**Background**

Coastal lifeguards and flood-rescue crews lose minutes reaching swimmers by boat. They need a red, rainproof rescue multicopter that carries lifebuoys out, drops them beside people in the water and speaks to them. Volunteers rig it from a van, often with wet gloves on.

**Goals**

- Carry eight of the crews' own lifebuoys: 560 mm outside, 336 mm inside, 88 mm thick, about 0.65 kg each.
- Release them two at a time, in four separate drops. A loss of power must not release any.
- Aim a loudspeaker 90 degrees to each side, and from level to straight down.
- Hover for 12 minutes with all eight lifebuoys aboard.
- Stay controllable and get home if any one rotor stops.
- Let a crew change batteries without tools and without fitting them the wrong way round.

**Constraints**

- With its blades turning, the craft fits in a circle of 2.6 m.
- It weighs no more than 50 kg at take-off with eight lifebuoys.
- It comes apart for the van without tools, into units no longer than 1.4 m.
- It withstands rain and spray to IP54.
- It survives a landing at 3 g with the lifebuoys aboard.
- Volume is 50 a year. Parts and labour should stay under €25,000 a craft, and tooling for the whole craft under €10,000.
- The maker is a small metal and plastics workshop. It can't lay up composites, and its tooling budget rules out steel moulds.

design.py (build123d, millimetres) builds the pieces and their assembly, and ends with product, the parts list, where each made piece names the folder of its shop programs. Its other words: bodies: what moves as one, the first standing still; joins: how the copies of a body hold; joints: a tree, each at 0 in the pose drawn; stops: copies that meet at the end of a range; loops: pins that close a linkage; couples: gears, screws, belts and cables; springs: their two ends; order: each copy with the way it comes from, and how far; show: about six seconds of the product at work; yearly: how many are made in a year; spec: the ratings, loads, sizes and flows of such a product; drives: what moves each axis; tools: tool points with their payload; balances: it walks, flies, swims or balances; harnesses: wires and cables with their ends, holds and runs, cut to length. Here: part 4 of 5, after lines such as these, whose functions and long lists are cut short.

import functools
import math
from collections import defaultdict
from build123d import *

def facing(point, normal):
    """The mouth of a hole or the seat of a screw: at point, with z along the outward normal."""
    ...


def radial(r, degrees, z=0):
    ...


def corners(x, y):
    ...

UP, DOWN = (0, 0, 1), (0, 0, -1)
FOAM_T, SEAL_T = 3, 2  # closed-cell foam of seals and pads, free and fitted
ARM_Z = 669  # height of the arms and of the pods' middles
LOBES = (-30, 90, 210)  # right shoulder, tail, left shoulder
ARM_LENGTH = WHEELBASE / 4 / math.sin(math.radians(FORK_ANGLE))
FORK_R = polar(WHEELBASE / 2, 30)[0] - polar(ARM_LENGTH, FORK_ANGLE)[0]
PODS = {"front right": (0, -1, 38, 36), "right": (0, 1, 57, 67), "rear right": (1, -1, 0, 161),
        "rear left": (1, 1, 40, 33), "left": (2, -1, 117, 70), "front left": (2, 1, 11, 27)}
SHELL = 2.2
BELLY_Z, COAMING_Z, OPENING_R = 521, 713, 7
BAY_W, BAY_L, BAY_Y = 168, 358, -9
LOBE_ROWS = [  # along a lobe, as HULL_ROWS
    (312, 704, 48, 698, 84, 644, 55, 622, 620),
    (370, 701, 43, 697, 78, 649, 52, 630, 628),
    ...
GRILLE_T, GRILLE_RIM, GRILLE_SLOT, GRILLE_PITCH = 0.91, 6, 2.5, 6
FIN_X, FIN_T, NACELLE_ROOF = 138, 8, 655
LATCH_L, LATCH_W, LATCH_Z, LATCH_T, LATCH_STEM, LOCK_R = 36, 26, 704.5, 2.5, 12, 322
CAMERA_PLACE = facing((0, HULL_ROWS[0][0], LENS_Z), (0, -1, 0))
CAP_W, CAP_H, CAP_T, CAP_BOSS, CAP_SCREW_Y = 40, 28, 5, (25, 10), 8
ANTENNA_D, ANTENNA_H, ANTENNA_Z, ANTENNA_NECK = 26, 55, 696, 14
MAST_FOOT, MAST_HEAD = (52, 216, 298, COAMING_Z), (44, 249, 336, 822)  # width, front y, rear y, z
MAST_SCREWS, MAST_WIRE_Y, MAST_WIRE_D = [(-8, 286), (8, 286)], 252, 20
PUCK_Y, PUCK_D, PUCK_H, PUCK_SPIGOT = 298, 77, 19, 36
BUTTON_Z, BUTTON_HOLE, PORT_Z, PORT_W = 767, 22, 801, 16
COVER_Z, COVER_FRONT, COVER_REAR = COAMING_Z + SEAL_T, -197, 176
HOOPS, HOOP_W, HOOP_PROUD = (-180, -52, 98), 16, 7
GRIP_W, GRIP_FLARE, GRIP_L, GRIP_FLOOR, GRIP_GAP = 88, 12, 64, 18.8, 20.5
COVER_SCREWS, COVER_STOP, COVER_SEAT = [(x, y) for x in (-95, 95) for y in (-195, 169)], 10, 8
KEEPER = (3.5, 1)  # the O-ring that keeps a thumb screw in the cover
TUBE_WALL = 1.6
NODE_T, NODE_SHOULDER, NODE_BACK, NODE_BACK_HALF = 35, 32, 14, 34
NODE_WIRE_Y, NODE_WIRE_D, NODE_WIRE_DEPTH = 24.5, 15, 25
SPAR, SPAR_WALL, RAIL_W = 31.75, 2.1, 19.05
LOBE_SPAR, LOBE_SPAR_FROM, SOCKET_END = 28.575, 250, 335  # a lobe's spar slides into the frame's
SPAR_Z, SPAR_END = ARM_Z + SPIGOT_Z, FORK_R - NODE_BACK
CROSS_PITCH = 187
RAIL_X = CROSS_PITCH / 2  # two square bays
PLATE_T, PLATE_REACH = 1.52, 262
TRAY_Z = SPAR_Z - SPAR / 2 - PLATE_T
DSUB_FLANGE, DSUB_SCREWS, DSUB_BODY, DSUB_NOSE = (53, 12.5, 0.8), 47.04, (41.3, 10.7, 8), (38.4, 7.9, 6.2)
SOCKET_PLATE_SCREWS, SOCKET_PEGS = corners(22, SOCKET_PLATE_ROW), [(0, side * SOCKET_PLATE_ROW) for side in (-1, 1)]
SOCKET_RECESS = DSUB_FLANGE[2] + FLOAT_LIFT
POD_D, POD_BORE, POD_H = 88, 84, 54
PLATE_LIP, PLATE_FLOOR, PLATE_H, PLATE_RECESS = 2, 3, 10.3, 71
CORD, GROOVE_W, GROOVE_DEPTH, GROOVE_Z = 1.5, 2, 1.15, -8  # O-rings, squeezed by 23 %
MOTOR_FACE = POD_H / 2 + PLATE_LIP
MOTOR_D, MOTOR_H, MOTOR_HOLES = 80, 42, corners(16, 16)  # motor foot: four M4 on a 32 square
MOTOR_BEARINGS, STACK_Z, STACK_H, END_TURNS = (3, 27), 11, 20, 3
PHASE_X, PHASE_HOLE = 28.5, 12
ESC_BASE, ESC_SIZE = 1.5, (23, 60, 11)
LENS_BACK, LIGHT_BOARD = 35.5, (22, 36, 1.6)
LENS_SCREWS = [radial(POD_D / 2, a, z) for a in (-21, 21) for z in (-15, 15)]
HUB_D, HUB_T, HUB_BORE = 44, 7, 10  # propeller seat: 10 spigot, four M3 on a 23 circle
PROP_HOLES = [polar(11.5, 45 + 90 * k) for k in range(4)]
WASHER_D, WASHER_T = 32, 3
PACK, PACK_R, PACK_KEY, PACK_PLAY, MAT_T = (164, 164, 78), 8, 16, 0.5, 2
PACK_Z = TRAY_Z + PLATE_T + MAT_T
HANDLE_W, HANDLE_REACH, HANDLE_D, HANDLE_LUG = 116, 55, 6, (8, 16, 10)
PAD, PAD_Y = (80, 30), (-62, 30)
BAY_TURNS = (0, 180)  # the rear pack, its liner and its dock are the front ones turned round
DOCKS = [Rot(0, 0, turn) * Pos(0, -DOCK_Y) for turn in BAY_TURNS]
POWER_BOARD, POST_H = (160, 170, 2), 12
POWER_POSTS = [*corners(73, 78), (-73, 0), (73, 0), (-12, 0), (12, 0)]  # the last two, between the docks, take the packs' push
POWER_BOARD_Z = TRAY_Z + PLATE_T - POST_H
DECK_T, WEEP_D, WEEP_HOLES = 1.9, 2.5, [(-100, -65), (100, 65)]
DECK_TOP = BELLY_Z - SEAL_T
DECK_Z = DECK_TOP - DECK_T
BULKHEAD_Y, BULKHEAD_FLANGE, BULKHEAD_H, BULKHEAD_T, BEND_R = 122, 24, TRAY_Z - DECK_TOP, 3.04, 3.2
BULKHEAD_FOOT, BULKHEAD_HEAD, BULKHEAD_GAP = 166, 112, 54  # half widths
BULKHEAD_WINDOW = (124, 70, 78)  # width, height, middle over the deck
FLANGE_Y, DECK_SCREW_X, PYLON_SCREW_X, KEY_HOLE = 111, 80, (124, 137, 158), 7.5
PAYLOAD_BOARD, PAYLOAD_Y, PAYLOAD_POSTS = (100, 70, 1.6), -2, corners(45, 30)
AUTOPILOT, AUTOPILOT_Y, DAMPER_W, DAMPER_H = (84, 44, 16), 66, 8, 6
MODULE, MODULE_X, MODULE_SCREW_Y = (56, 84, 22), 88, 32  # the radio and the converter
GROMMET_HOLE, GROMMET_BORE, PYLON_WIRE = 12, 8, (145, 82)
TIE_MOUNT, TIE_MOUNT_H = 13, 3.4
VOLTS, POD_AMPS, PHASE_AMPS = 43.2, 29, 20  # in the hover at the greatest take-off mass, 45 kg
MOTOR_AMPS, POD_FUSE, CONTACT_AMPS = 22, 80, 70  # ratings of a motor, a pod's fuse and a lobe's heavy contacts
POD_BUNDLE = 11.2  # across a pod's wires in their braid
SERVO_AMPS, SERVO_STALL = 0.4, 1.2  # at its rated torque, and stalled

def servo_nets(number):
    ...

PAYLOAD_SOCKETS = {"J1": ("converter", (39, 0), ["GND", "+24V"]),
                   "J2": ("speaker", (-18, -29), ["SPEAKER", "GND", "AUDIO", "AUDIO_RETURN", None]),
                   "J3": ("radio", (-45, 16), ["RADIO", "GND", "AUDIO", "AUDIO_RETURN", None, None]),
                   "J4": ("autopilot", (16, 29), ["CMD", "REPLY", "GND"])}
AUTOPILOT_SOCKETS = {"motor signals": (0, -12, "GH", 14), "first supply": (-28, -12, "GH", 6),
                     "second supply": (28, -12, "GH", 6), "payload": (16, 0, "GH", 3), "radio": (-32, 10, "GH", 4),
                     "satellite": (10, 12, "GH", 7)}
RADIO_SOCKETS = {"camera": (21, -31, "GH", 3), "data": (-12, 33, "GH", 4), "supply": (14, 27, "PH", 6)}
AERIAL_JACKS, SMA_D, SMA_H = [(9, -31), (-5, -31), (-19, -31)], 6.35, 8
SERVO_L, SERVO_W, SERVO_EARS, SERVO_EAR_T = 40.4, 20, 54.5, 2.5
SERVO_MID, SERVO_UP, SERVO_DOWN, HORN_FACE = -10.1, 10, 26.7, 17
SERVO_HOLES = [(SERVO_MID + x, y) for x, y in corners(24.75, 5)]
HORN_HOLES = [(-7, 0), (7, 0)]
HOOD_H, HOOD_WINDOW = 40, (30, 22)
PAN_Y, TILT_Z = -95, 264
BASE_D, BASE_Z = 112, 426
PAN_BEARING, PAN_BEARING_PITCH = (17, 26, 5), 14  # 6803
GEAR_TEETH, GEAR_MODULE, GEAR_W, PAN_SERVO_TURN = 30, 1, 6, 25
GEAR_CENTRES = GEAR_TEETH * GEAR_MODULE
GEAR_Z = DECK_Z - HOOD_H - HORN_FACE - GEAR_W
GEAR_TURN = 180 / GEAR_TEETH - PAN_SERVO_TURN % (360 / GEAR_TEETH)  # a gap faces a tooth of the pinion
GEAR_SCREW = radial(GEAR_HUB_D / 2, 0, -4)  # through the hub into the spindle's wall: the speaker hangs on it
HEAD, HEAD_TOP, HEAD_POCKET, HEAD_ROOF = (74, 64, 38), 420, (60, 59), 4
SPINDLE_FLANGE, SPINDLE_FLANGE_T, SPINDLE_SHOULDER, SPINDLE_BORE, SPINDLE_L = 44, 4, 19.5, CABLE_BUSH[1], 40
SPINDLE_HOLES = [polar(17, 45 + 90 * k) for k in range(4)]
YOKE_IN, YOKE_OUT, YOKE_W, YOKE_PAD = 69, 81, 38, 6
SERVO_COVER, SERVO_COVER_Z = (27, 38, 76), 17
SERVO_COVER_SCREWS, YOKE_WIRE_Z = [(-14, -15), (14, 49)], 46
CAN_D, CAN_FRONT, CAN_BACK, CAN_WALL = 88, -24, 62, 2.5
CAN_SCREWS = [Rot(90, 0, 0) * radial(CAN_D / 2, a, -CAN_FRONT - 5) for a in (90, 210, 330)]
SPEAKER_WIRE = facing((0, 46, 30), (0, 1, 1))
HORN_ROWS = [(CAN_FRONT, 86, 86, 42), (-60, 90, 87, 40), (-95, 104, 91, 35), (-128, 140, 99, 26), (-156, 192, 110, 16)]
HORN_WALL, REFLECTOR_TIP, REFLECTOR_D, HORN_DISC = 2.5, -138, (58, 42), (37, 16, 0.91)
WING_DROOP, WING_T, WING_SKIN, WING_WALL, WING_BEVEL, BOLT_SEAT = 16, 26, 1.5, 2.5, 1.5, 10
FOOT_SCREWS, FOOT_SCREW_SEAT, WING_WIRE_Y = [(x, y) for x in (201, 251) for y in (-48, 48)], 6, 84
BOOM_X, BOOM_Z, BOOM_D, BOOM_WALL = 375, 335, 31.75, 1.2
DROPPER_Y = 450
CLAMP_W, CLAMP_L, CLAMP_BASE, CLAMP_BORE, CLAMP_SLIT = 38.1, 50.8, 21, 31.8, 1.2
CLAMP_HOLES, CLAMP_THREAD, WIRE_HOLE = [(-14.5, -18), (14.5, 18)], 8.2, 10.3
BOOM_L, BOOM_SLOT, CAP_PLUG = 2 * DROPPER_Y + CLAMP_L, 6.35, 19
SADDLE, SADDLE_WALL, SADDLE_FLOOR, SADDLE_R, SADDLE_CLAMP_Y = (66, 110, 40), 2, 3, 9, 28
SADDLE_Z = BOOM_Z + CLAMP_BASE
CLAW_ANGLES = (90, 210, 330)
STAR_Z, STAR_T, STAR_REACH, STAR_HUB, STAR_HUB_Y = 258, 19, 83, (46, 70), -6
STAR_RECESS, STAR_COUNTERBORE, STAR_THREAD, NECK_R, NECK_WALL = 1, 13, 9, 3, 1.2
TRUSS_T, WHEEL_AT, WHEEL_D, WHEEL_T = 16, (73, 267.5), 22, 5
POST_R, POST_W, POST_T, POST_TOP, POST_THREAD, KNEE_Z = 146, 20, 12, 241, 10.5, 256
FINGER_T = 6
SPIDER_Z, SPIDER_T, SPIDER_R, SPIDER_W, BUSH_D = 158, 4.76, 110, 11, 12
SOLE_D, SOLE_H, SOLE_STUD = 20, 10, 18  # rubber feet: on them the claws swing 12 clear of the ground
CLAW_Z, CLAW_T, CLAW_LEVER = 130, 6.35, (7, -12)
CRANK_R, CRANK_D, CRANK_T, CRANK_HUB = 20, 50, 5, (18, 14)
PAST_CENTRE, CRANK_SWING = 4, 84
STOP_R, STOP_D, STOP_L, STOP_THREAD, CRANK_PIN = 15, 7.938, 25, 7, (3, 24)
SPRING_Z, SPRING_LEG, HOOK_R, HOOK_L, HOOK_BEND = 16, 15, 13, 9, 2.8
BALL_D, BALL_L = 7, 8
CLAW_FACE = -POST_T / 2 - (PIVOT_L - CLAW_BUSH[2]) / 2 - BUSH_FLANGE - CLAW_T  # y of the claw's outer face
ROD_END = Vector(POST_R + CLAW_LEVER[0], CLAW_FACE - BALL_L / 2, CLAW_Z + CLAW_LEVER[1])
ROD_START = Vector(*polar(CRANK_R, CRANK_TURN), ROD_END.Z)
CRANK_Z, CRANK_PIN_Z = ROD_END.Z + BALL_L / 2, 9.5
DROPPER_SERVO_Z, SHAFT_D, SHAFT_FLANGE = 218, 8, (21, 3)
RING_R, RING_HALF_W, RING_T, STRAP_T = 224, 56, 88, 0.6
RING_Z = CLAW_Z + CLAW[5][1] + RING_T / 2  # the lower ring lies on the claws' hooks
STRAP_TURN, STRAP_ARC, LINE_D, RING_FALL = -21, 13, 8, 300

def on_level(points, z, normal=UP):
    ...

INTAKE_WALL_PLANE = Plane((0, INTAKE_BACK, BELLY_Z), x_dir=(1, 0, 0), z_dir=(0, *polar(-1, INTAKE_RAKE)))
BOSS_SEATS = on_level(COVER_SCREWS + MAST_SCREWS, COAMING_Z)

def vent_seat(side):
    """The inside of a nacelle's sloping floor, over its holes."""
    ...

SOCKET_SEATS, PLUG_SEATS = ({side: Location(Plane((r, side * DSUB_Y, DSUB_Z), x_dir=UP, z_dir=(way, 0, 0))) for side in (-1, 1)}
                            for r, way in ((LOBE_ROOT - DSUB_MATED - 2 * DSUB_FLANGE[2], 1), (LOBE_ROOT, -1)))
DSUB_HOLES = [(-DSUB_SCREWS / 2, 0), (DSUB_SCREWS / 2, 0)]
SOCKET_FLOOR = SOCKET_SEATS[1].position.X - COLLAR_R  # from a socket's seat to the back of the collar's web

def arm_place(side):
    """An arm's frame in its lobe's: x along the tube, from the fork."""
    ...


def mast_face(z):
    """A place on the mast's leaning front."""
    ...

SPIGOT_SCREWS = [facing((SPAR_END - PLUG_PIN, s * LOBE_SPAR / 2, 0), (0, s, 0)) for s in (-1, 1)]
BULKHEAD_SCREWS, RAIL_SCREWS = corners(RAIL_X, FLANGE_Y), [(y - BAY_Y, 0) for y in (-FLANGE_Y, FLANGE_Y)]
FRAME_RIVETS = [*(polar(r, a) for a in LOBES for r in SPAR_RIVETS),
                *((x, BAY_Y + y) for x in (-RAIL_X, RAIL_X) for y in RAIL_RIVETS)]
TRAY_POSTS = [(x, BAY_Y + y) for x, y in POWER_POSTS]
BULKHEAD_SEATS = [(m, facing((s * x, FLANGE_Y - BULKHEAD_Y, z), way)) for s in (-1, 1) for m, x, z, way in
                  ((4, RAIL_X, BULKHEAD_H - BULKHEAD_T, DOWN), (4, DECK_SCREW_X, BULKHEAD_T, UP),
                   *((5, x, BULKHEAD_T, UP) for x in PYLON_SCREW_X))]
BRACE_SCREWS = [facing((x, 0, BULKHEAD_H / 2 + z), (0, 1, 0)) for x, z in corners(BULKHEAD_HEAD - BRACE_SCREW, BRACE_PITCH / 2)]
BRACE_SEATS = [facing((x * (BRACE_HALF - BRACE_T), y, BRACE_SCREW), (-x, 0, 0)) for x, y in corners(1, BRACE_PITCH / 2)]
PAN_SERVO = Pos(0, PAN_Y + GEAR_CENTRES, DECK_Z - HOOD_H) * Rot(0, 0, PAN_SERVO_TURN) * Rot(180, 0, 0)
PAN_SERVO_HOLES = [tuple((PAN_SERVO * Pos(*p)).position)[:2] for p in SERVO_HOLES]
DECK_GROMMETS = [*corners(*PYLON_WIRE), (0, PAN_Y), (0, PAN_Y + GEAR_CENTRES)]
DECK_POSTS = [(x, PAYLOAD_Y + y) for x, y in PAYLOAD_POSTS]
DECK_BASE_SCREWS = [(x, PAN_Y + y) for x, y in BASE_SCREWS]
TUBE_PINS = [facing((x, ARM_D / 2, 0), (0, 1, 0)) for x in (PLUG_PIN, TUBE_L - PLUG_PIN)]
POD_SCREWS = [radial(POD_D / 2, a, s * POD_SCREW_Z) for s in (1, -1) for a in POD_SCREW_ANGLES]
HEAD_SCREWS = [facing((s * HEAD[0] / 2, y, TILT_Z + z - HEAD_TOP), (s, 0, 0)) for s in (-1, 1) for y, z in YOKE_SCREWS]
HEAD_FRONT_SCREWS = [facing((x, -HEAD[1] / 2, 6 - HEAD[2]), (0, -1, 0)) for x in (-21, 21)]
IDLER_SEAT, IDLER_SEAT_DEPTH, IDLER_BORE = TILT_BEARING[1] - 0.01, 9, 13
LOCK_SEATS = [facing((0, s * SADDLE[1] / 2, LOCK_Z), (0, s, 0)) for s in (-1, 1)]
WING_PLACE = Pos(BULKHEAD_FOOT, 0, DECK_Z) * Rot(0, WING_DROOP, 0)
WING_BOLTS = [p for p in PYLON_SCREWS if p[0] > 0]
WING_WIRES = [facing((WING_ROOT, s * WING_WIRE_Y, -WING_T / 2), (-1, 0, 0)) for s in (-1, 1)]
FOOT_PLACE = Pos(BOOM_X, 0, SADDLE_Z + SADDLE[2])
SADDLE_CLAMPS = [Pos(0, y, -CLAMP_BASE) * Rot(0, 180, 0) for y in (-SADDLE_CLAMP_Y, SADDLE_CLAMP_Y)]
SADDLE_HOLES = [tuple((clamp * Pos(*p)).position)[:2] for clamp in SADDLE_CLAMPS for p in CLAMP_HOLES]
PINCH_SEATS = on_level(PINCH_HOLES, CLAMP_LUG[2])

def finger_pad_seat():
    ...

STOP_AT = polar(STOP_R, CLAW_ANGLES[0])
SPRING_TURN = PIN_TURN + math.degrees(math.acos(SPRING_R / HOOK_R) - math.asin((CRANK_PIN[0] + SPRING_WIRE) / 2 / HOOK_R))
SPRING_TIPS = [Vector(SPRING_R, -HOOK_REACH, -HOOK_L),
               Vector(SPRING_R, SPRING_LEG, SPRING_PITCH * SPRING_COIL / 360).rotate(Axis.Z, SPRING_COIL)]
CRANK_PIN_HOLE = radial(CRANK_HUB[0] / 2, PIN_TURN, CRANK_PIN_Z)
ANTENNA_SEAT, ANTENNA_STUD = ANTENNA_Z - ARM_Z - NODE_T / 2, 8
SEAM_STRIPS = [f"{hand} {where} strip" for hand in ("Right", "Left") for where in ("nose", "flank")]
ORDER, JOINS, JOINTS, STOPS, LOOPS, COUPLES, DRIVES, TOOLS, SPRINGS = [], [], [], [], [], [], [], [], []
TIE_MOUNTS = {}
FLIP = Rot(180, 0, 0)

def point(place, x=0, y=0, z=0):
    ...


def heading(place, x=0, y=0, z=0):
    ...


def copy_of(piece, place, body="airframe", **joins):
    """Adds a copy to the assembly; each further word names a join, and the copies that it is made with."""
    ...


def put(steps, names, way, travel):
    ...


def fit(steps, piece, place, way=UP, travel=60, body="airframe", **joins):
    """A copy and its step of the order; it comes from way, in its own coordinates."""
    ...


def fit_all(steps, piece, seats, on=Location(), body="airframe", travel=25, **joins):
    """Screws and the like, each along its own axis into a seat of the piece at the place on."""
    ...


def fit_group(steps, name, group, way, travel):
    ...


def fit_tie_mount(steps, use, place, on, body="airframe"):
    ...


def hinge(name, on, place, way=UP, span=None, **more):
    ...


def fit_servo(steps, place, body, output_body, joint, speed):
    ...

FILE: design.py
def build_frame():
    """Welded in a jig, with each spar on a mandrel that keeps its socket square and in line."""
    level = Pos(0, BAY_Y, SPAR_Z)
    rail = fit(ORDER, "Rail", level * Pos(-RAIL_X, 0) * Rot(0, 0, 90))
    members = [fit(ORDER, "Cross member", level * Pos(0, k * CROSS_PITCH), weld=rail) for k in (-1, 0, 1)]
    other = fit(ORDER, "Rail", level * Pos(RAIL_X, 0) * Rot(0, 0, 90), weld=members)
    right, tail, left = (Pos(0, 0, SPAR_Z) * Rot(0, 0, a) for a in LOBES)
    spars = [fit(ORDER, "Side spar", right, (1, 0, 0), weld=other), fit(ORDER, "Tail spar", tail, weld=members[2]),
             fit(ORDER, "Side spar", left * FLIP, (1, 0, 0), weld=rail)]
    tubes = [rail, other, *members, *spars]
    top = SPAR_Z + SPAR / 2
    fit(ORDER, "Top plate", Pos(0, 0, top), glue=tubes)
    group = []
    tray = fit(group, "Battery tray", Pos(0, 0, TRAY_Z), glue=tubes)
    for seat in on_level(TRAY_POSTS, TRAY_Z + PLATE_T, DOWN):
        fit(group, "Standoff", seat, DOWN, 20, press=tray)
    under = Pos(0, 0, TRAY_Z)
    for name, (lobe, side, *_) in PODS.items():
        fit_tie_mount(group, name + " tray", under * Rot(0, 0, LOBES[lobe]) * Pos(205, side * 22) * FLIP, tray)
    for lobe, angle in enumerate(LOBES):
        fit_tie_mount(group, f"aerial {lobe} tray", under * Rot(0, 0, angle) * Pos(223, 0) * FLIP, tray)
    for use, x, y in (("camera", -40, -180), ("satellite receiver", 60, 176), ("arming switch", -60, 176)):
        fit_tie_mount(group, use, under * Pos(x, y) * Rot(0, 0, 90) * FLIP, tray)
    fit_group(ORDER, "tray", group, DOWN, 60)
    fit_all(ORDER, "Rivet", on_level(FRAME_RIVETS, top + PLATE_T) + on_level(FRAME_RIVETS, TRAY_Z, DOWN))
    group = []
    board = fit(group, "Power board", POWER_BOARD_PLACE)
    fit_all(group, "Battery dock", DOCKS, Pos(0, BAY_Y, POWER_BOARD_Z), solder=board)
    fit_group(ORDER, "power board", group, DOWN, 60)
    fit_all(ORDER, "Cap screw M3x8", on_level(POWER_POSTS, POWER_BOARD[2]), POWER_BOARD_PLACE)
    return spars


def fit_socket(steps, seat, collar):
    """The plate is screwed down on the collar, and leaves the socket free to follow its plug."""
    fit(steps, "Socket gasket", seat * Pos(0, 0, -SOCKET_FLOOR) * FLIP, UP, 25, glue=collar)
    fit(steps, "Lobe socket", seat, UP, 25)
    plate = seat * Pos(0, 0, SOCKET_RECESS)
    fit(steps, "Socket plate", plate, UP, 25)
    fit_all(steps, "Tapping screw", on_level(SOCKET_PLATE_SCREWS, PLATE_T), plate)


def fit_plug(steps, seat):
    fit(steps, "Lobe plug", seat, UP, 25)
    fit_all(steps, "Guide pin", on_level(DSUB_HOLES, DSUB_FLANGE[2]), seat)
    fit_all(steps, "Lock nut", on_level(DSUB_HOLES, -DSUB_BODY[2], DOWN), seat, travel=10)


def build_hull():
    cradle, ends = [], [Rot(0, 0, turn) * Pos(0, BULKHEAD_Y, DECK_TOP) for turn in (0, 180)]
    flanks = [side * Pos(-BULKHEAD_HEAD, 0, DECK_TOP + BULKHEAD_H / 2) * Location(Plane.YZ) for side in SIDES.values()]
    for end, flank in zip(ends, flanks):
        for piece, place, seats in (("Bulkhead", end, BULKHEAD_SEATS), ("Side brace", flank, [(4, s) for s in BRACE_SEATS])):
            group = []
            sheet = fit(group, piece, place)
            for m, seat in seats:
                fit(group, f"Clinch nut M{m}", place * seat, travel=10, press=sheet)
            fit_group(cradle, sheet.lower(), group, heading(place, *((0, 1, 0) if place is end else DOWN)), 80)
    for end in ends:
        fit_all(cradle, "Button screw M4x8", BRACE_SCREWS, end)
    fit_group(ORDER, "cradle", cradle, DOWN, 40)
    fit_all(ORDER, "Cap screw M4x10", on_level(BULKHEAD_SCREWS, TRAY_Z + PLATE_T + TUBE_WALL), travel=50)
    collars = []
    for angle, spar_name in zip(LOBES, SPARS):
        group, frame = [], Rot(0, 0, angle)
        collars.append(fit(group, "Lobe collar", frame, glue=spar_name))
        for seat in SOCKET_SEATS.values():
            fit_socket(group, frame * seat, collars[-1])
        fit_group(ORDER, collars[-1].lower(), group, heading(frame, 1), 60)
    group = []
    # Bonded in a jig that sets its belly one fitted seal above the bulkheads' feet.
    lower = fit(group, "Lower shell", Location(), glue=collars)
    for piece, turn in (("Right intake", 0), ("Left intake", 180)):
        grille = Location(INTAKE_WALL_PLANE.offset(GRILLE_T if turn else 0)) * Rot(0, turn, 0)
        behind = Pos(0, 0, GRILLE_T + SHELL if turn else -SHELL - FOAM_T)
        fit(group, "Intake filter", grille * behind, UP if turn else DOWN, 30, glue=lower)
        group[-1] = {"put": group[-1]["put"], "path": [[0, 30, 0], [0, 0, 130]]}
        fit(group, "Intake grille", grille, DOWN if turn else UP, 110, glue=lower)
        fit(group, piece, Location(), (0, -0.4, -1), 140, glue=lower)
    fit_all(group, "Vent filter", [vent_seat(side) for side in (-1, 1)], travel=110, glue=lower)
    for piece in SEAM_STRIPS:
        group.append({"put": [copy_of(piece, Location(), glue=[lower, "Upper shell-1"])],
                      "path": [[-10 if "Right" in piece else 10, 0, 0], [0, 0, 90]]})
    fit_group(ORDER, "belly", group, DOWN, 150)
    fit(ORDER, "Camera", CAMERA_PLACE, glue=lower)


def close_hull():
    group = []
    upper = fit(group, "Upper shell", Location(), glue=["Lower shell-1", *(f"Lobe collar-{k}" for k in (1, 2, 3))])
    for seat in BOSS_SEATS:
        boss = fit(group, "Shell boss", seat, DOWN, 140, glue=upper)
        fit(group, "Insert M4", seat, travel=25, press=boss)
    fit_all(group, "Fin", [Pos(x, 0, NACELLE_ROOF) for x in (-FIN_X, FIN_X)], glue=upper)
    fit_group(ORDER, "back", group, UP, 150)


def fit_mast():
    mast = fit(ORDER, "Mast", Location(), glue="Upper shell-1")
    fit_all(ORDER, "Cap screw M4x12", on_level(MAST_SCREWS, COAMING_Z + 4), travel=130)
    fit(ORDER, "Arming switch", mast_face(BUTTON_Z), glue=mast)
    fit(ORDER, "Vent plug", mast_face(PORT_Z), glue=mast)
    fit(ORDER, "Satellite receiver", Pos(0, PUCK_Y, MAST_HEAD[3]), glue=mast)


def pod_place(lobe, side):
    return Rot(0, 0, LOBES[lobe]) * arm_place(side) * Pos(ARM_LENGTH, 0, 0)


def drive_places(pod):
    """The mounting faces of a pod's upper and lower motor."""
    return pod * Pos(0, 0, MOTOR_FACE), pod * FLIP * Pos(0, 0, MOTOR_FACE)


def build_drive(steps, name, place):
    """Motor, plate and controller, stacked on the same four screws."""
    group = []
    fit(group, "Motor plate", place)
    fit(group, "Spigot O-ring", place * Pos(0, 0, GROOVE_Z), DOWN, 10)
    fit(group, "Foot O-ring", place * Pos(0, 0, -GROOVE_DEPTH / 2), UP, 10)
    stator, rotor = copy_of("Motor stator", place), copy_of("Motor rotor", ROTOR_PLACES[name], name)
    inside = [copy_of("Motor winding", place), *(copy_of("Motor bearing", place * Pos(0, 0, z)) for z in MOTOR_BEARINGS)]
    put(group, [stator, rotor, *inside], heading(place, *UP), 30)
    fit(group, "Motor controller", place * Pos(0, 0, -PLATE_FLOOR), DOWN)
    fit_all(group, "Cap screw M4x10", on_level(MOTOR_HOLES, -PLATE_FLOOR - ESC_BASE, DOWN), place)
    fit_group(steps, name + " drive", group, heading(place, *UP), 40)
    hinge(name, "airframe", Pos(place.position))
    DRIVES.append({"joint": name, "by": [stator, rotor], "rated": 1.75, "peak": 2.7, "speed": 4200 * 6})


def build_arm(steps, name, lobe, side, node):
    hand = Location() if side > 0 else FLIP  # one arm of a fork is the other turned over
    arm, pod = Rot(0, 0, LOBES[lobe]) * arm_place(side) * hand, pod_place(lobe, side)
    tube_place = arm * Pos(NODE_SHOULDER, 0, 0)
    tube = fit(steps, "Arm tube", tube_place, (1, 0, 0), glue=node)
    fit(steps, "Arm fairing", arm, (1, 0, 0), 280, glue=tube)
    group = []
    housing = fit(group, "Pod housing", pod * hand, glue=tube)
    lens = fit(group, "Pod lens", pod, (-1, 0, 0), 25, glue=housing)
    fit_all(group, "Tapping screw", LENS_SCREWS, pod)
    fit(group, "Light board", pod * LIGHT_BOARD_PLACE, DOWN, 25, glue=lens)
    for step in (group[1], group[-1]):
        step["path"] = [[25 * v for v in step.pop("from")], [0, 0, 2 * step.pop("travel")]]
    fit_group(steps, name + " pod", group, heading(pod, 1), 60)
    fit_all(steps, "Button screw M3x4", TUBE_PINS, tube_place)
    for level, place in zip(("upper", "lower"), drive_places(pod)):
        build_drive(steps, f"{name} {level} rotor", place)
    fit_all(steps, "Button screw M2.5x5", POD_SCREWS, pod, travel=7)

def build_lobe(lobe):
    """A lobe with its two arms is built on the bench. It plugs into the hull, and comes off by one thumb screw."""
    steps, frame = [], Rot(0, 0, LOBES[lobe])
    line, fork = frame * Pos(0, 0, SPAR_Z), frame * Pos(FORK_R, 0)
    tube = fit(steps, "Lobe spar", line)
    nut = copy_of("Clinch nut M5", line * facing((LOCK_R, 0, LOBE_SPAR / 2 - TUBE_WALL), DOWN), press=tube)
    steps.append({"put": [nut], "path": [[0, 0, -8], point(frame, LOBE_SPAR_FROM - LOCK_R - 10)]})
    node = fit(steps, "Fork node", fork * Pos(0, 0, ARM_Z), (1, 0, 0), glue=tube)
    fit_all(steps, "Button screw M3x5", SPIGOT_SCREWS, line, travel=12)
    fit(steps, "Antenna base", fork * Pos(0, 0, ANTENNA_Z))
    root = fit(steps, "Lobe root", frame, (-1, 0, 0), 110, glue=tube)
    for seat in PLUG_SEATS.values():
        fit_plug(steps, frame * seat)
    fit_tie_mount(steps, f"aerial {lobe}", line * Pos(385, 0, -LOBE_SPAR / 2) * FLIP, tube)
    for name, (_, side, *_) in [pod for pod in PODS.items() if pod[1][0] == lobe]:
        for use, r in (("root", 380), ("fork", 435)):
            fit_tie_mount(steps, f"{name} {use}", line * Pos(r, side * LOBE_SPAR / 2) * Rot(-90 * side, 0, 0), tube)
        build_arm(steps, name, lobe, side, node)
    lower = fit(steps, "Lower lobe", frame, DOWN, glue=root)
    upper = fit(steps, "Upper lobe", frame, glue=[root, lower])
    latch = frame * Pos(LOCK_R, 0, LATCH_Z)
    fit(steps, "Lobe latch", latch, glue=upper)
    cap = frame * Location(Plane.YZ.offset(LOBE_ROWS[-1][0])) * Pos(0, ARM_Z)
    fit(steps, "Fork cap", cap)
    fit_all(steps, "Button screw M3x20", on_level([(-CAP_SCREW_Y, 0), (CAP_SCREW_Y, 0)], CAP_T), cap)
    fit(steps, "Antenna", fork * Pos(0, 0, ANTENNA_Z))
    fit_group(ORDER, f"lobe {lobe + 1}", steps, heading(frame, 1), 100)
    fit(ORDER, "Lobe screw", latch * Pos(0, 0, LATCH_T), travel=38)


def build_speaker(steps):
    """The tilting speaker between the yoke's two arms."""
    centre = Pos(0, PAN_Y, TILT_Z)
    fit(steps, "Drive arm", centre * Rot(0, 0, 180), body="speaker pan")
    fit_servo(steps, TILT_SERVO, "speaker pan", "speaker tilt", "speaker tilt", 60)
    fit_all(steps, "Cap screw M3x10", on_level(SERVO_HOLES, SERVO_EAR_T), TILT_SERVO, "speaker pan")
    can = fit(steps, "Driver can", centre, (1, 0, 0), body="speaker tilt")
    fit_all(steps, "Cap screw M3x12", on_level(HORN_HOLES, HORN_FACE + 8.5), TILT_SERVO, "speaker tilt")
    fit(steps, "Horn driver", centre * facing((0, CAN_BACK - CAN_WALL, 0), (0, -1, 0)), UP, 100, "speaker tilt")
    fit(steps, "Button screw M5x10", centre * facing((0, CAN_BACK, 0), (0, 1, 0)), body="speaker tilt")
    horn = fit(steps, "Horn", centre, (0, -1, 0), body="speaker tilt")
    fit(steps, "Horn disc", centre * facing((0, REFLECTOR_TIP, 0), (0, -1, 0)), body="speaker tilt", glue=horn)
    fit_all(steps, "Horn screw", CAN_SCREWS, centre, "speaker tilt")
    pin = fit(steps, "Trunnion", centre * radial(YOKE_IN - 21, 0), body="speaker tilt", glue=can)
    arm = fit(steps, "Idler arm", centre, (1, 0, 0), body="speaker pan")
    seat = centre * radial(YOKE_OUT - IDLER_SEAT_DEPTH, 0)
    put(steps, [copy_of("Tilt bearing outer", seat, "speaker pan", press=arm),
                copy_of("Tilt bearing inner", seat, "speaker tilt", press=pin)], (1, 0, 0), 20)
    TOOLS.append({"on": horn, "at": point(centre, y=HORN_ROWS[-1][0]), "payload_kg": 0})


def fit_pan_bearing(steps, seat, base, spindle):
    put(steps, [copy_of("Pan bearing outer", seat, glue=base),
                copy_of("Pan bearing inner", seat, "speaker pan", press=spindle)], UP, 90)


def build_gimbal(steps):
    """Each pan bearing is pressed on by its inner ring while the spindle's flange stands on the anvil: the lower one on
    the bare spindle, the upper one through the open bowl. The outer rings slide into their seats, and are bonded."""
    floor, head = Pos(0, PAN_Y, BASE_Z), Pos(0, PAN_Y, HEAD_TOP)
    base = fit(steps, "Gimbal base", floor)
    fit_all(steps, "Insert M4", on_level(DECK_BASE_SCREWS, DECK_Z), press=base)
    group = []
    spindle = fit(group, "Pan spindle", head, body="speaker pan")
    fit_pan_bearing(group, floor, base, spindle)
    fit_group(steps, "spindle", group, DOWN, 60)
    fit_pan_bearing(steps, floor * Pos(0, 0, PAN_BEARING_PITCH), base, spindle)
    wheel = Pos(0, PAN_Y, GEAR_Z) * Rot(0, 0, GEAR_TURN)
    gear = fit(steps, "Spindle gear", wheel, UP, 90, "speaker pan")
    fit(steps, "Button screw M3x8", wheel * GEAR_SCREW, body="speaker pan")
    block = fit(steps, "Yoke head", head, DOWN, body="speaker pan")
    fit_all(steps, "Cap screw M3x8", on_level(SPINDLE_HOLES, -HEAD_ROOF, DOWN), head, "speaker pan", 50)
    fit_all(steps, "Button screw M2.5x5", HEAD_FRONT_SCREWS, head, "speaker pan")
    fit_all(steps, "Cable bush", [Pos(0, 0, SPINDLE_L), facing((0, 0, -HEAD_ROOF), DOWN)], head, "speaker pan", 70,
            press=spindle)
    for use, way, z in (("spindle", -1, -17), ("yoke", 1, -30)):
        wall = Plane((0, way * HEAD_POCKET[1] / 2, z), x_dir=DOWN, z_dir=(0, -way, 0))
        fit_tie_mount(steps, use, head * Location(wall), block, "speaker pan")
        steps[-1] = {"put": steps[-1]["put"], "path": [[0, -10 * way, 0], [0, 0, -35]]}
    speaker = []
    build_speaker(speaker)
    fit_group(steps, "speaker", speaker, DOWN, 40)
    fit_all(steps, "Cap screw M4x12", [seat * Pos(0, 0, YOKE_PAD) for seat in HEAD_SCREWS], head, "speaker pan")
    hinge("speaker pan", "airframe", floor, span=[-90, 90])
    hinge("speaker tilt", "speaker pan", Pos(0, PAN_Y, TILT_Z), (1, 0, 0), [0, 90])
    hinge("pan pinion", "airframe", Pos(PAN_SERVO.position))
    COUPLES.append({"follows": "pan pinion", "drive": "speaker pan", "ratio": -1, "between": ["Servo gear-1", gear]})


def build_deck():
    group = []
    deck = fit(group, "Avionics deck", Pos(0, 0, DECK_Z))
    for seat in on_level(DECK_POSTS, DECK_Z):
        fit(group, "Standoff", seat, DOWN, 20, press=deck)
    fit_all(group, "Grommet", on_level(DECK_GROMMETS, DECK_TOP))
    fit_tie_mount(group, "deck", Pos(28, PAN_Y, DECK_TOP), deck)
    fit_all(group, "Vent filter", on_level(WEEP_HOLES, DECK_TOP), glue=deck)
    fit(group, "Deck seal", Pos(0, 0, DECK_TOP), glue=deck)
    for piece, x in (("Radio", -MODULE_X), ("Converter", MODULE_X)):
        fit(group, piece, Pos(x, 0, DECK_TOP))
    fit_all(group, "Cap screw M3x8", on_level(corners(MODULE_X, MODULE_SCREW_Y), DECK_Z, DOWN))
    dampers = fit_all(group, "Damper", on_level(corners(32, 14), DECK_TOP), Pos(0, AUTOPILOT_Y), glue=deck)
    fit(group, "Autopilot", Pos(0, AUTOPILOT_Y, DECK_TOP + DAMPER_H), glue=dampers)
    fit(group, "Servo hood", PAN_SERVO * Pos(0, 0, -HOOD_H))
    fit_servo(group, PAN_SERVO, "airframe", "pan pinion", "speaker pan", 60)
    fit_all(group, "Cap screw M3x50", on_level(SERVO_HOLES, SERVO_EAR_T), PAN_SERVO, travel=60)
    fit_all(group, "Lock nut", on_level(PAN_SERVO_HOLES, DECK_TOP))
    fit(group, "Servo gear", PAN_SERVO * Pos(0, 0, HORN_FACE), body="pan pinion")
    fit_all(group, "Button screw M3x10", on_level(HORN_HOLES, HORN_FACE + GEAR_W), PAN_SERVO, "pan pinion")
    gimbal = []
    build_gimbal(gimbal)
    fit_group(group, "gimbal", gimbal, DOWN, 80)
    fit_all(group, "Button screw M4x10", on_level(DECK_BASE_SCREWS, DECK_TOP))
    fit(group, "Payload board", PAYLOAD_BOARD_PLACE)
    fit_all(group, "Cap screw M3x8", on_level(PAYLOAD_POSTS, PAYLOAD_BOARD[2]), PAYLOAD_BOARD_PLACE)
    cover = Pos(-YOKE_OUT, PAN_Y, TILT_Z) * Rot(0, 0, 180) * Location(Plane.YZ)
    fit(group, "Servo cover", cover, body="speaker pan")
    fit_all(group, "Cap screw M3x30", on_level(SERVO_COVER_SCREWS, SERVO_COVER[0] - 3), cover, "speaker pan", 35)
    fit_group(ORDER, "deck", group, DOWN, 80)
    fit_all(ORDER, "Button screw M4x8", on_level(corners(DECK_SCREW_X, FLANGE_Y), DECK_Z, DOWN))


def build_claw(steps, name, k, frame):
    """One claw with its bush and pivot, and the rod that ties it to the crank."""
    claw_body, rod_body = f"{name} claw {k}", f"{name} rod {k}"
    pivot = frame * Pos(POST_R, CLAW_FACE + CLAW_T, CLAW_Z) * Location(Plane.XZ)
    group = []
    claw = fit(group, "Claw", pivot, body=claw_body)
    fit(group, "Claw bush", pivot * FLIP, UP, 15, claw_body, press=claw)
    fit_group(steps, claw_body, group, heading(pivot, *UP), 20)
    fit(steps, "Shoulder screw", frame * facing((POST_R, -POST_T / 2, CLAW_Z), (0, -1, 0)), UP, 25)
    rod = frame * Location(Plane(ROD_START, x_dir=ROD_END - ROD_START))
    end = frame * facing(ROD_END, (0, -1, 0))
    put(steps, [copy_of("Push rod", rod, rod_body), copy_of("Rod ball", rod, name), copy_of("Rod ball", end, claw_body)],
        heading(frame, 0, -1, 0), 12)
    fit(steps, "Cap screw M3x12", rod * FLIP * Pos(0, 0, BALL_L / 2), UP, 20, name)
    fit(steps, "Cap screw M3x14", end * Pos(0, 0, BALL_L / 2), UP, 20, claw_body)
    hinge(claw_body, "airframe", pivot, DOWN)
    JOINTS.append({"name": rod_body, "type": "ball", "on": name, "moves": rod_body, "at": point(rod), "axis": list(UP)})
    LOOPS.append({"type": "ball", "between": [rod_body, claw_body], "at": point(end), "axis": heading(end, *UP)})


def build_dropper(steps, name, column, boom):
    star = column * Pos(0, 0, STAR_Z)
    servo = dropper_servo(column)
    frames = [column * Rot(0, 0, a) for a in CLAW_ANGLES]
    hub = fit(steps, "Dropper star", star)
    fit(steps, "Dropper neck", star * Pos(0, 0, STAR_T - STAR_RECESS))
    group = []
    clamp = fit(group, "Boom clamp", column * Pos(0, 0, BOOM_Z), clamp=boom)
    fit(group, "Neck bush", column * facing((0, 0, BOOM_Z - CLAMP_BASE), DOWN), glue=clamp)
    fit_group(steps, name + " clamp", group, UP, 60)
    fit_all(steps, "Cap screw M4x50", on_level(CLAMP_HOLES, STAR_COUNTERBORE, DOWN), star, travel=65)
    fit(steps, "Servo hood", servo * Pos(0, 0, -HOOD_H))
    DROPPER_SERVOS[name] = fit_servo(steps, servo, "airframe", name, name, 120)
    fit_all(steps, "Cap screw M3x50", on_level(SERVO_HOLES, SERVO_EAR_T), servo, travel=60)
    shaft = fit(steps, "Crank shaft", column * Pos(0, 0, CRANK_Z), DOWN, body=name)
    fit_all(steps, "Button screw M3x6", on_level(HORN_HOLES, HORN_FACE + SHAFT_FLANGE[1]), servo, name)
    for frame in frames:
        side = frame * Location(Plane.XZ)
        disc = side * facing((*WHEEL_AT, -TRUSS_T / 2), DOWN)
        fit(steps, "Truss arm", side, DOWN, 20)
        fit(steps, "Arm disc", disc, UP, 20)
        fit(steps, "Button screw M4x20", disc * Pos(0, 0, WHEEL_T), UP, 25)
        fit(steps, "Claw post", side, (0, -1, 0))
        sole = frame * Pos(POST_R, 0, SOLE_H)
        put(steps, [copy_of("Foot stud", sole), copy_of("Rubber foot", sole)], DOWN, 20)
        finger = fit(steps, "Upper finger", side, (0, 1, 0))
        fit(steps, "Finger pad", frame * finger_pad_seat(), UP, 20, glue=finger)
        fit(steps, "Cap screw M4x30", frame * Pos(POST_R, 0, KNEE_Z + FINGER_T))
    group = []
    spider = fit(group, "Spider", column * Pos(0, 0, SPIDER_Z - SPIDER_T))
    fit(group, "Shaft bush", column * Pos(0, 0, SPIDER_Z), press=spider)
    stop = fit(group, "Crank stop", column * Pos(*STOP_AT, SPIDER_Z - SPIDER_T), DOWN)
    fit(group, "Cap screw M4x10", column * Pos(*STOP_AT, SPIDER_Z))
    fit_group(steps, name + " spider", group, DOWN, 200)
    fit_all(steps, "Cap screw M3x10", [frame * facing((SPIDER_R, 0, SPIDER_Z - SPIDER_T), DOWN) for frame in frames])
    coil = column * Pos(0, 0, CRANK_Z + SPRING_Z) * Rot(0, 0, SPRING_TURN)
    SPRINGS.append({"copy": fit(steps, "Crank spring", coil, DOWN), "from": ["airframe", point(coil, *SPRING_TIPS[1])],
                    "to": [name, point(coil, *SPRING_TIPS[0])]})
    crank = fit(steps, "Crank disc", column * Pos(0, 0, CRANK_Z), DOWN, body=name)
    proud = CRANK_PIN[1] - CRANK_HUB[0] + 1
    pin = fit(steps, "Crank pin", column * Pos(0, 0, CRANK_Z) * CRANK_PIN_HOLE * Pos(0, 0, proud), UP, 30, name,
              press=[crank, shaft])
    hinge(name, "airframe", column * Pos(0, 0, SPIDER_Z), DOWN, [0, CRANK_SWING])
    STOPS.append({"joint": name, "at": 0, "between": [pin, stop]})
    # One dropper's rating; all four together may carry 8.5 kg, for a take-off mass of 45.
    TOOLS.append({"on": hub, "at": point(column, z=RING_Z + RING_T / 2), "payload_kg": 3.5})
    for k, frame in enumerate(frames, 1):
        build_claw(steps, name, k, frame)


def dropper_servo(column):
    return column * Pos(0, 0, DROPPER_SERVO_Z) * Rot(0, 0, 90) * FLIP


def build_carrier(side_name):
    """A pylon, and under it a boom with two droppers; the left side is the right one turned round."""
    side = SIDES[side_name]
    shoe = side * Pos(BOOM_X, 0, SADDLE_Z)
    group = []
    wing = fit(group, "Pylon wing", side * WING_PLACE)
    for name, column in COLUMNS.items():
        if side_name in name:
            out = math.copysign(1, column.position.X * column.position.Y)
            fit_tie_mount(group, name, side * WING_PLACE * Pos(110, out * 70, -WING_SKIN) * Rot(0, 0, -20 * out) * FLIP, wing)
            group[-1]["travel"] = 40
    fit_all(group, "Wing bush", WING_WIRES, side * WING_PLACE, glue=wing)
    fit(group, "Pylon foot", side * FOOT_PLACE, DOWN)
    fit_all(group, "Cap screw M4x30", on_level(FOOT_SCREWS, -FOOT_SCREW_SEAT), side * WING_PLACE, travel=45)
    fit(group, "Pylon beam", side, DOWN, glue=wing)
    fit_group(ORDER, side_name + " pylon", group, DOWN, 60)
    fit_all(ORDER, "Cap screw M5x20", on_level(WING_BOLTS, DECK_Z - BOLT_SEAT, DOWN), side, travel=90)
    group = []
    saddle = fit(group, "Saddle", shoe)
    clamps = [fit(group, "Boom clamp", shoe * place) for place in SADDLE_CLAMPS]
    fit_all(group, "Cap screw M4x10", on_level(SADDLE_HOLES, SADDLE_FLOOR), shoe, travel=50)
    boom = fit(group, "Boom", side * Pos(BOOM_X, 0, BOOM_Z), (0, 1, 0), 550, clamp=clamps)
    for place in SADDLE_CLAMPS:
        fit_all(group, "Cap screw M3x14", PINCH_SEATS, shoe * place)
    for name, column in COLUMNS.items():
        if side_name in name:
            dropper = []
            build_dropper(dropper, name, column, boom)
            out = math.copysign(1, column.position.Y)
            mouth = Pos(column.position.X, out * SADDLE_CLAMP_Y, SADDLE_Z + SADDLE_FLOOR)
            CABLE_BUSHES[name] = fit(group, "Cable bush", mouth, press=saddle)
            fit_group(group, name, dropper, (0, out, 0), 60)
            fit_all(group, "Cap screw M3x14", PINCH_SEATS, column * Pos(0, 0, BOOM_Z))
            fit(group, "Boom cap", facing((column.position.X, out * BOOM_L / 2, BOOM_Z), (0, out, 0)), glue=boom)
    fit_group(ORDER, side_name + " boom", group, DOWN, 40)
    fit_all(ORDER, "Lock screw", LOCK_SEATS, shoe)


def fit_batteries():
    for k, turn in enumerate(BAY_TURNS, 1):
        pack = Pos(0, BAY_Y, PACK_Z) * Rot(0, 0, turn) * Pos(0, -CROSS_PITCH / 2)
        fit(ORDER, "Bay liner", pack * Pos(0, 0, -MAT_T), travel=80,
            glue=["Rail-1", "Rail-2", f"Cross member-{k}", f"Cross member-{k + 1}"])
        for y in PAD_Y:
            fit(ORDER, "Battery mat", pack * Pos(0, y, -MAT_T), travel=80, glue="Battery tray-1")
        put(ORDER, [copy_of("Battery pack", pack), copy_of("Pack handle", pack * Pos(0, 0, PACK[2] + HANDLE_D / 2))], UP, 80)
    fit(ORDER, "Cover seal", Pos(0, 0, COAMING_Z), glue="Upper shell-1")
    group = []
    cover = fit(group, "Battery cover", Pos(0, 0, COVER_Z))
    for y in HOOPS[1:]:  # these pads hold the packs down
        fit(group, "Battery pad", Pos(0, y, COVER_Z + GRIP_FLOOR - 2 - FOAM_T), DOWN, glue=cover)
    fit_all(group, "Screw keeper", on_level(COVER_SCREWS, COAMING_Z + KEEPER[1] / 2, DOWN))
    fit_group(ORDER, "cover", group, UP, 60)
    fit_all(ORDER, "Cover screw", on_level(COVER_SCREWS, COVER_Z + COVER_SEAT), travel=60)


def fit_propellers():
    for name, rotor in ROTOR_PLACES.items():
        hub = rotor * Pos(0, 0, MOTOR_H + HUB_T / 2)
        piece = "Anticlockwise propeller" if SPINS[name] > 0 else "Clockwise propeller"
        if "upper" in name:
            fit(ORDER, piece, hub, UP, 30, name)
        else:
            fit(ORDER, piece, hub * FLIP, DOWN, 30, name)
        fit(ORDER, "Propeller plate", hub * Pos(0, 0, HUB_T / 2), UP, 20, name)
        fit_all(ORDER, "Button screw M3x16", on_level(PROP_HOLES, HUB_T / 2 + WASHER_T), hub, name)


def load_rings(name, column):
    """The craft is set down into two lifebuoys with its claws folded and its rotors switched off; the pair is lifted to
    the fingers, and the claws shut 7 under it."""
    body = name + " rings"
    for k in (1, 0):
        place = Pos(column.position) * Pos(0, 0, RING_Z + k * (RING_T + 2 * STRAP_T)) * Rot(0, 0, STRAP_TURN)
        straps = [copy_of("Buoy strap", place * Rot(0, 0, 90 * n), body) for n in range(4)]
        put(ORDER, [copy_of("Lifebuoy", place, body), *straps, copy_of("Grab line", place, body)], DOWN, 220)
    JOINTS.append({"name": body, "type": "slide", "on": "airframe", "moves": body, "at": point(column, z=RING_Z),
                   "axis": list(DOWN), "range": [0, RING_FALL], "loose": True, "after": {name: CRANK_SWING}})


POWER_BOARD_PLACE = Pos(0, BAY_Y, POWER_BOARD_Z) * Rot(0, 180, 0)  # its parts hang down
PAYLOAD_BOARD_PLACE = Pos(0, PAYLOAD_Y, DECK_Z + POST_H)
LIGHT_BOARD_PLACE = Location(Plane.YZ.offset(LENS_BACK - LIGHT_BOARD[2]))
TILT_SERVO = Pos(-YOKE_IN, PAN_Y, TILT_Z) * Rot(0, 90, 0)
SIDES = {"right": Location(), "left": Rot(0, 0, 180)}
COLUMNS = {f"{end} {side} dropper": Pos(x, y) * Rot(0, 0, turn)
           for side, x, turn in (("right", BOOM_X, 180), ("left", -BOOM_X, 0))
           for end, y in (("front", -DROPPER_Y), ("rear", DROPPER_Y))}
ROTOR_PLACES, SPINS, CABLE_BUSHES, DROPPER_SERVOS = {}, {}, {}, {}
for number, (pod_name, (pod_lobe, pod_side, *parked)) in enumerate(PODS.items()):
    for tier, face, blade_angle in zip((1, -1), drive_places(pod_place(pod_lobe, pod_side)), parked):
        rotor_name = f"{pod_name} {'upper' if tier > 0 else 'lower'} rotor"
        ROTOR_PLACES[rotor_name] = Pos(face.position) * Rot(0, 0, blade_angle) * Rot(90 - 90 * tier, 0, 0)
        SPINS[rotor_name] = tier * (1 if number % 2 else -1)  # 1: anticlockwise from above

SPARS = build_frame()
build_hull()
close_hull()
fit_mast()
build_deck()
for carrier_side in SIDES:
    build_carrier(carrier_side)
for lobe_number in range(len(LOBES)):
    build_lobe(lobe_number)
fit_batteries()
fit_propellers()
for dropper_name, dropper_column in COLUMNS.items():
    load_rings(dropper_name, dropper_column)


# ---------------------------------------------------------------- wiring
# Rails. 43.2 V: two packs side by side on the power board's docks, 157 A in the hover with eight rings, 175 A at 45 kg,
#   380 A for seconds. The arming switch on the mast precharges the controllers and then closes the main switch in the
#   rotors' return, and cuts them again; in flight the autopilot holds that switch shut, so that a broken lead stops
#   nothing. The other rails lie ahead of it: rings are loaded and the radio is tried with the rotors dead.
#   5 V, twice 1.5 A: power board, for autopilot (which feeds the satellite receiver) and, fused at 1 A, the pod lights.
#   24 V 10 A: converter, fused at 8 A ahead of it, for speaker (1.5 A, fused at 2), radio with camera (fused at 1 A) and
#   six servos (each 0.4 A at work and 1.2 A stalled, behind a resettable fuse of its own).
# Rotors: each motor has its sensorless controller in the pod, on three phase leads (20 A, 34 A peak). A pod's feed, a
#   silicone AWG10 pair (29 A in the hover, 44 A rated, 63 A peak, fused at 80 A) and a cable with two pulse lines and the
#   light's pair, runs to a socket in the collar, and from the lobe's plug to splices in the pod's stub.
#   The splices are potted, which shuts the pod toward the arm; the potting isn't drawn
# Servos: each has a four-wire lead from the payload board, with supply, pulse and position feedback.
# Sensors: satellite receiver and the packs' data pair to autopilot; camera and three antennas to the radio. There are
#   no brakes or fans.
HARNESSES = []
CABLE_D = {(2, 0.08): 2, (3, 0.08): 2.3, (4, 0.08): 2.6, (6, 0.08): 3.1, (7, 0.08): 3.2, (14, 0.08): 4.3, (4, 0.14): 3.2,
           (2, 1): 5}  # by cores and their mm2
AUTOPILOT_LID = Pos(0, AUTOPILOT_Y, DECK_TOP + DAMPER_H + AUTOPILOT[2])
RADIO_LID, CONVERTER_LID = (Pos(x, 0, DECK_TOP + MODULE[2]) for x in (-MODULE_X, MODULE_X))
WINDOW_Z = DECK_TOP + BULKHEAD_WINDOW[2]


def harness(name, after, ends, runs, holds=None, **wires):
    HARNESSES.append({"name": name, "after": after, "ends": ends, "holds": holds or {}, "runs": runs, **wires})


def end_at(copy, by, place, at=(0, 0, 0), out=UP, row=(1, 0, 0), **more):
    return {"on": copy, "by": by, "at": point(place, *at), "out": heading(place, *out), "row": heading(place, *row), **more}


def on_board(board, ref, **more):
    return {"board": f"{board} board-1", "ref": ref, "keyed": "numbered sleeve", **more}


def on_unit(unit, socket):
    lid, table = (RADIO_LID, RADIO_SOCKETS) if unit == "Radio" else (AUTOPILOT_LID, AUTOPILOT_SOCKETS)
    x, y, series, pins = table[socket]
    return end_at(unit + "-1", f"JST {series} {pins}", lid, (x, y, 0), keyed="numbered sleeve")


def tie(use, across, aside=0):
    """Ties a bundle, so much across, on a mount."""
    copy, place = TIE_MOUNTS[use]
    return {"tie": copy, "at": point(place, 0, aside, TIE_MOUNT_H + across / 2), "along": heading(place, 1)}


def sealed(copy, place, at, along):
    """Sealant holds the wires where they pass a wall."""
    return {"by": "glue", "on": copy, "at": point(place, *at), "along": heading(place, *along)}


def pin_to_pin(nets, amps):
    """One core for each net; only those of the supply carry the current."""
    colours = iter(["white", "yellow", "green", "blue", "orange", "violet", "grey", "pink", "brown"] * 2)
    supply = {net: "black" if net == "GND" else "red" for net in nets
              if net and (net[0] == "+" or net in ("GND", "VAUX", "RADIO", "SPEAKER", "LIGHT"))}
    return [[net, str(k), str(k), supply.get(net) or next(colours), amps if net in supply else 0.01]
            for k, net in enumerate(nets, 1) if net]


def cable(first, second, cores, mm2=0.08):
    """A thin-walled cable with a PUR jacket."""
    return {"kind": f"{len(cores)}x{mm2} cable", "d": CABLE_D[len(cores), mm2], "from": first, "to": second, "cores": cores}


def lead(name, after, a, b, via, nets, mm2=0.08, amps=0.3, holds=None):
    harness(name, after, {"a": a, "b": b}, [["a", *via, "b"]], holds, cables=[cable("a", "b", pin_to_pin(nets, amps), mm2)])


def on_connector(copy, seat, hand=1):
    """The solder cups of a lobe's connector: 1 to 6 for signals, 7 and 8 the two heavy ones. A plug's mirror its socket's."""
    cups = [*((x, hand * y) for x in (0.7, 3.5, 6.3) for y in (-1.4, 1.4)), (-8.1, 0), (-15, 0)]
    return end_at(copy, "solder", seat, (-6, 0, -DSUB_BODY[2]), DOWN, amps=CONTACT_AMPS,
                  pins={str(k): point(seat, x, y, -DSUB_BODY[2]) for k, (x, y) in enumerate(cups, 1)})

def wire_pod(k, name, lobe, side, lengths):
    frame, pod = Rot(0, 0, LOBES[lobe]), pod_place(lobe, side)
    arm = frame * arm_place(side)
    signals = pin_to_pin([f"PWM{2 * k - 1}", "GND", f"PWM{2 * k}", "GND", "LIGHT", "GND"], 0.1)

    def pair(plus, minus):
        return [[f"FEED{k}", *plus, "AWG10 silicone red", 2 * MOTOR_AMPS],
                ["RETURN", *minus, "AWG10 silicone black", 2 * MOTOR_AMPS]]

    under = [[point(frame, BULKHEAD_Y, side * y, WINDOW_Z + 18)] * (lobe == 1) for y in (33, 17)]
    harness(name + " feed", f"@lobe collar-{lobe + 1}",
            {"power": on_board("Power", f"J1{k}", fitted_in_place=True),
             "signals": on_board("Power", f"J2{k}", fitted_in_place=True),
             "socket": on_connector(f"Lobe socket-{k}", frame * SOCKET_SEATS[side])},
            [{"via": ["power", lengths[0], *under[0], "tray"], "cover": "braid"}, ["signals", lengths[1], *under[1], "tray"],
             {"via": ["tray", 95, "socket"], "cover": "braid"}],
            {"tray": tie(name + " tray", POD_BUNDLE)},
            wires=pair(("power.2", "socket.7"), ("power.1", "socket.8")), cables=[cable("signals", "socket", signals)])
    ends = {"plug": on_connector(f"Lobe plug-{k}", frame * PLUG_SEATS[side], hand=-1),
            "splice": {"by": "splice", "at": point(pod, -POD_D / 2), "along": heading(pod, 1)},
            "light": {"board": f"Light board-{k}", "ref": "J1", "out": heading(pod, -1)}}
    wires = pair(("plug.7", "splice.7"), ("plug.8", "splice.8"))
    cables = [cable("plug", "splice", signals),
              cable("splice", "light", [["LIGHT", "5", "2", "red", 0.1], ["GND", "6", "1", "black", 0.1]])]
    for n, (level, place) in enumerate(zip(("upper", "lower"), drive_places(pod))):
        motor, pads = 2 * k - 1 + n, -PLATE_FLOOR - ESC_SIZE[2] + 2
        supply, phases = (end_at(f"Motor controller-{motor}", "solder", place, (s * ESC_SIZE[0] / 2, 0, pads), (s, 0, 0),
                                 (0, 1, 0), pitch=3.8) for s in (-1, 1))
        ends[level] = supply
        wires += [[f"FEED{k}", "splice.7", level + ".1", "AWG14 silicone red", MOTOR_AMPS],
                  ["RETURN", "splice.8", level + ".2", "AWG14 silicone black", MOTOR_AMPS]]
        cables.append(cable("splice", level, [[f"PWM{motor}", str(2 * n + 1), "3", "white", 0.01],
                                              ["GND", str(2 * n + 2), "4", "black", 0.01]]))
        harness(f"{name} {level} phases", f"Motor controller-{motor}",
                {"a": end_at(f"Motor stator-{motor}", "lead", place, (PHASE_X, 0, 0), DOWN, (0, 1, 0), pitch=3.8),
                 "b": phases},
                [["a", 23, "b"]],
                wires=[[f"{phase}{motor}", f"a.{p}", f"b.{p}", "AWG14 silicone " + colour, PHASE_AMPS]
                       for p, (phase, colour) in enumerate(zip("UVW", ("yellow", "blue", "black")), 1)])
    holds = {use: tie(f"{name} {use}", POD_BUNDLE) for use in ("root", "fork")}
    holds["node"] = sealed(f"Fork node-{lobe + 1}", frame, (SPAR_END, side * NODE_WIRE_Y, ARM_Z + 2), (1, 0, 0))
    harness(name + " pod", f"@{name} pod", ends,
            [{"via": ["plug", 63, "root", 57, "fork", 51, "node", 410, point(arm, 55), point(arm, 220), "splice"],
              "cover": "braid"},
             ["splice", 72, point(pod, -26, 20, 10), "upper"], ["splice", 72, point(pod, -26, -20, -10), "lower"],
             ["splice", 85, "light"]],
            holds, wires=wires, cables=cables)


def wire_antenna(lobe, length):
    """From the base through the open fork to the lobe's plug, and from the collar's socket to the radio."""
    frame, k = Rot(0, 0, LOBES[lobe]), 2 * lobe + 2
    inboard = (BULKHEAD_Y, 52, WINDOW_Z) if lobe == 1 else (150, 0, WINDOW_Z + 15)
    plug, socket = (end_at(f"Lobe {half}-{k}", "solder", frame * seats[1], (15, 0, -DSUB_BODY[2]), DOWN)
                    for half, seats in (("plug", PLUG_SEATS), ("socket", SOCKET_SEATS)))
    coax = [{"kind": "coax", "d": 1.8, "from": "a", "to": "b"}]
    harness(f"antenna {lobe + 1}", TIE_MOUNTS[f"aerial {lobe}"][0],
            {"a": end_at(f"Antenna base-{lobe + 1}", "lead", frame, (FORK_R, 0, ARM_Z + NODE_T / 2 - ANTENNA_STUD), DOWN),
             "b": plug},
            [["a", 165, point(frame, FORK_R + 6, 14, ARM_Z - 7), point(frame, SPAR_END, NODE_WIRE_Y, ARM_Z - 5.5), "spar",
              82, point(frame, 355, 16, ARM_Z - 25), "b"]],
            {"spar": tie(f"aerial {lobe}", 1.8)}, cables=coax)
    harness(f"antenna {lobe + 1} feed", f"@lobe collar-{lobe + 1}",
            {"a": socket, "b": end_at("Radio-1", "SMA", RADIO_LID, (*AERIAL_JACKS[lobe], SMA_H), keyed="numbered sleeve")},
            [["a", 115, "tray", length, point(frame, *inboard), "b"]], {"tray": tie(f"aerial {lobe} tray", 1.8)}, cables=coax)


def wire_dropper(k, name):
    """A tail from the deck through a leg of the pylon; in the saddle it meets the servo's lead, which a cord draws
    through the boom as the dropper slides on."""
    x, y, _ = COLUMNS[name].position
    sx, sy, side = math.copysign(1, x), math.copysign(1, y), "right" if x > 0 else "left"

    def mirrored(*points):
        return [[sx * u, sy * v, z] for u, v, z in points]

    deck, pair, saddle = mirrored((*PYLON_WIRE, DECK_TOP), (BOOM_X, SADDLE_CLAMP_Y, SADDLE_Z + 46),
                                  (BOOM_X + 2, SADDLE_CLAMP_Y, SADDLE_Z + 2))
    plug = {"by": "JST SM 4", "at": pair, "row": [1, 0, 0], "keyed": "numbered sleeve"}
    lead(name + " tail", f"@{side} pylon", on_board("Payload", f"J1{k}", fitted_in_place=True, after="Payload board-1"),
         {**plug, "out": list(UP), "mates": name + ".a"},
         [170, *mirrored((85, 66, 562)), "deck", 145, *mirrored(point(WING_PLACE * WING_WIRES[1])), "wing", 150,
          *mirrored(point(WING_PLACE, 190, 32, -8))],
         servo_nets(k), 0.14, SERVO_AMPS,
         {"wing": tie(name, 3.2),
          "deck": {**sealed(f"Grommet-{corners(1, 1).index((sx, sy)) + 1}", Pos(0, 2 * sy), deck, DOWN), "after": "Payload board-1"}})
    lead(name, "@" + name, {**plug, "out": list(DOWN), "mates": name + " tail.b", "fitted_in_place": True},
         end_at(DROPPER_SERVOS[name], "lead", dropper_servo(COLUMNS[name]), (0, 0, -SERVO_DOWN), DOWN, pitch=1.5),
         [100, *mirrored((BOOM_X - 16, 22, SADDLE_Z + 16), (BOOM_X - 8, 6, SADDLE_Z + 18), (BOOM_X + 10, 12, SADDLE_Z + 18)),
          "saddle", 530,
          *mirrored((BOOM_X, 60, BOOM_Z), (BOOM_X, DROPPER_Y - 30, BOOM_Z), (BOOM_X, DROPPER_Y, BOOM_Z - 24))],
         servo_nets(k), 0.14, SERVO_AMPS, {"saddle": sealed(CABLE_BUSHES[name], Location(), saddle, DOWN)})


def wire_gimbal():
    """Pan twists the wires along the hollow spindle; tilt bends a loop over the can. Two plug pairs lie in the yoke's head,
    so that the speaker comes off by the four screws of its arms; the horn's has a fifth way, so that they can't be swapped."""
    axis, centre = Pos(0, PAN_Y), Pos(0, PAN_Y, TILT_Z)
    lead("pan servo", "Payload board-1", on_board("Payload", "J15", fitted_in_place=True),
         end_at("Servo case-1", "lead", PAN_SERVO, (0, 0, -SERVO_DOWN), DOWN, pitch=1.5),
         [100, [8, -48, 560], [0, PAN_Y + GEAR_CENTRES, 535]], servo_nets(5), 0.14, SERVO_AMPS)

    def through_spindle(name, ref, aside, length, unit, beyond, nets, amps, **holds):
        x = math.copysign(17, aside)
        plug = {"by": f"JST SM {len(nets)}", "at": point(axis, x, -2, HEAD_TOP - 26), "row": list(UP), "body": "speaker pan",
                "keyed": "numbered sleeve", "fitted_in_place": True}
        wires = [[net, "a." + pin, "b." + pin, "AWG26 silicone " + colour, load]
                 for net, pin, _, colour, load in pin_to_pin(nets, amps)]
        via = ["a", length, point(axis, 48, 14, DECK_TOP + 20), "deck", 175, point(axis, 0, aside, DECK_TOP),
               point(axis, aside, 0, BASE_Z), "spindle", 29, "b"]
        harness(name + " tail", "Payload board-1",
                {"a": on_board("Payload", ref, fitted_in_place=True), "b": {**plug, "out": [0, -1, 0], "mates": name + ".a"}},
                [{"via": via, "cover": "braid"}], {"deck": tie("deck", 3.3, aside), "spindle": tie("spindle", 3.3, -aside)},
                wires=wires)
        harness(name, "Payload board-1", {"a": {**plug, "out": [0, 1, 0], "mates": name + " tail.b"}, "b": unit},
                [{"via": ["a", 30, "yoke", *beyond, "b"], "cover": "braid"}], {"yoke": tie("yoke", 3.3, aside), **holds},
                wires=wires)

    through_spindle("tilt servo", "J16", -1.8, 115,
                    end_at("Servo case-2", "lead", TILT_SERVO, (0, 0, -SERVO_DOWN), DOWN, pitch=1.5),
                    [75, "arm", 125, point(centre, -YOKE_IN - 6, 0, YOKE_WIRE_Z), point(TILT_SERVO, -32, 0, -SERVO_DOWN - 5)],
                    servo_nets(6), SERVO_AMPS,
                    arm={"tie": "Drive arm-1", "at": point(centre, -51.2, 15, 83), "along": heading(centre, -32, 0, -47)})
    through_spindle("horn driver", "J2", 1.8, 130, end_at("Horn driver-1", "lead", centre * SPEAKER_WIRE, pitch=1.2),
                    [128, point(centre, 0, 50, 75)], PAYLOAD_SOCKETS["J2"][2], 1.5)
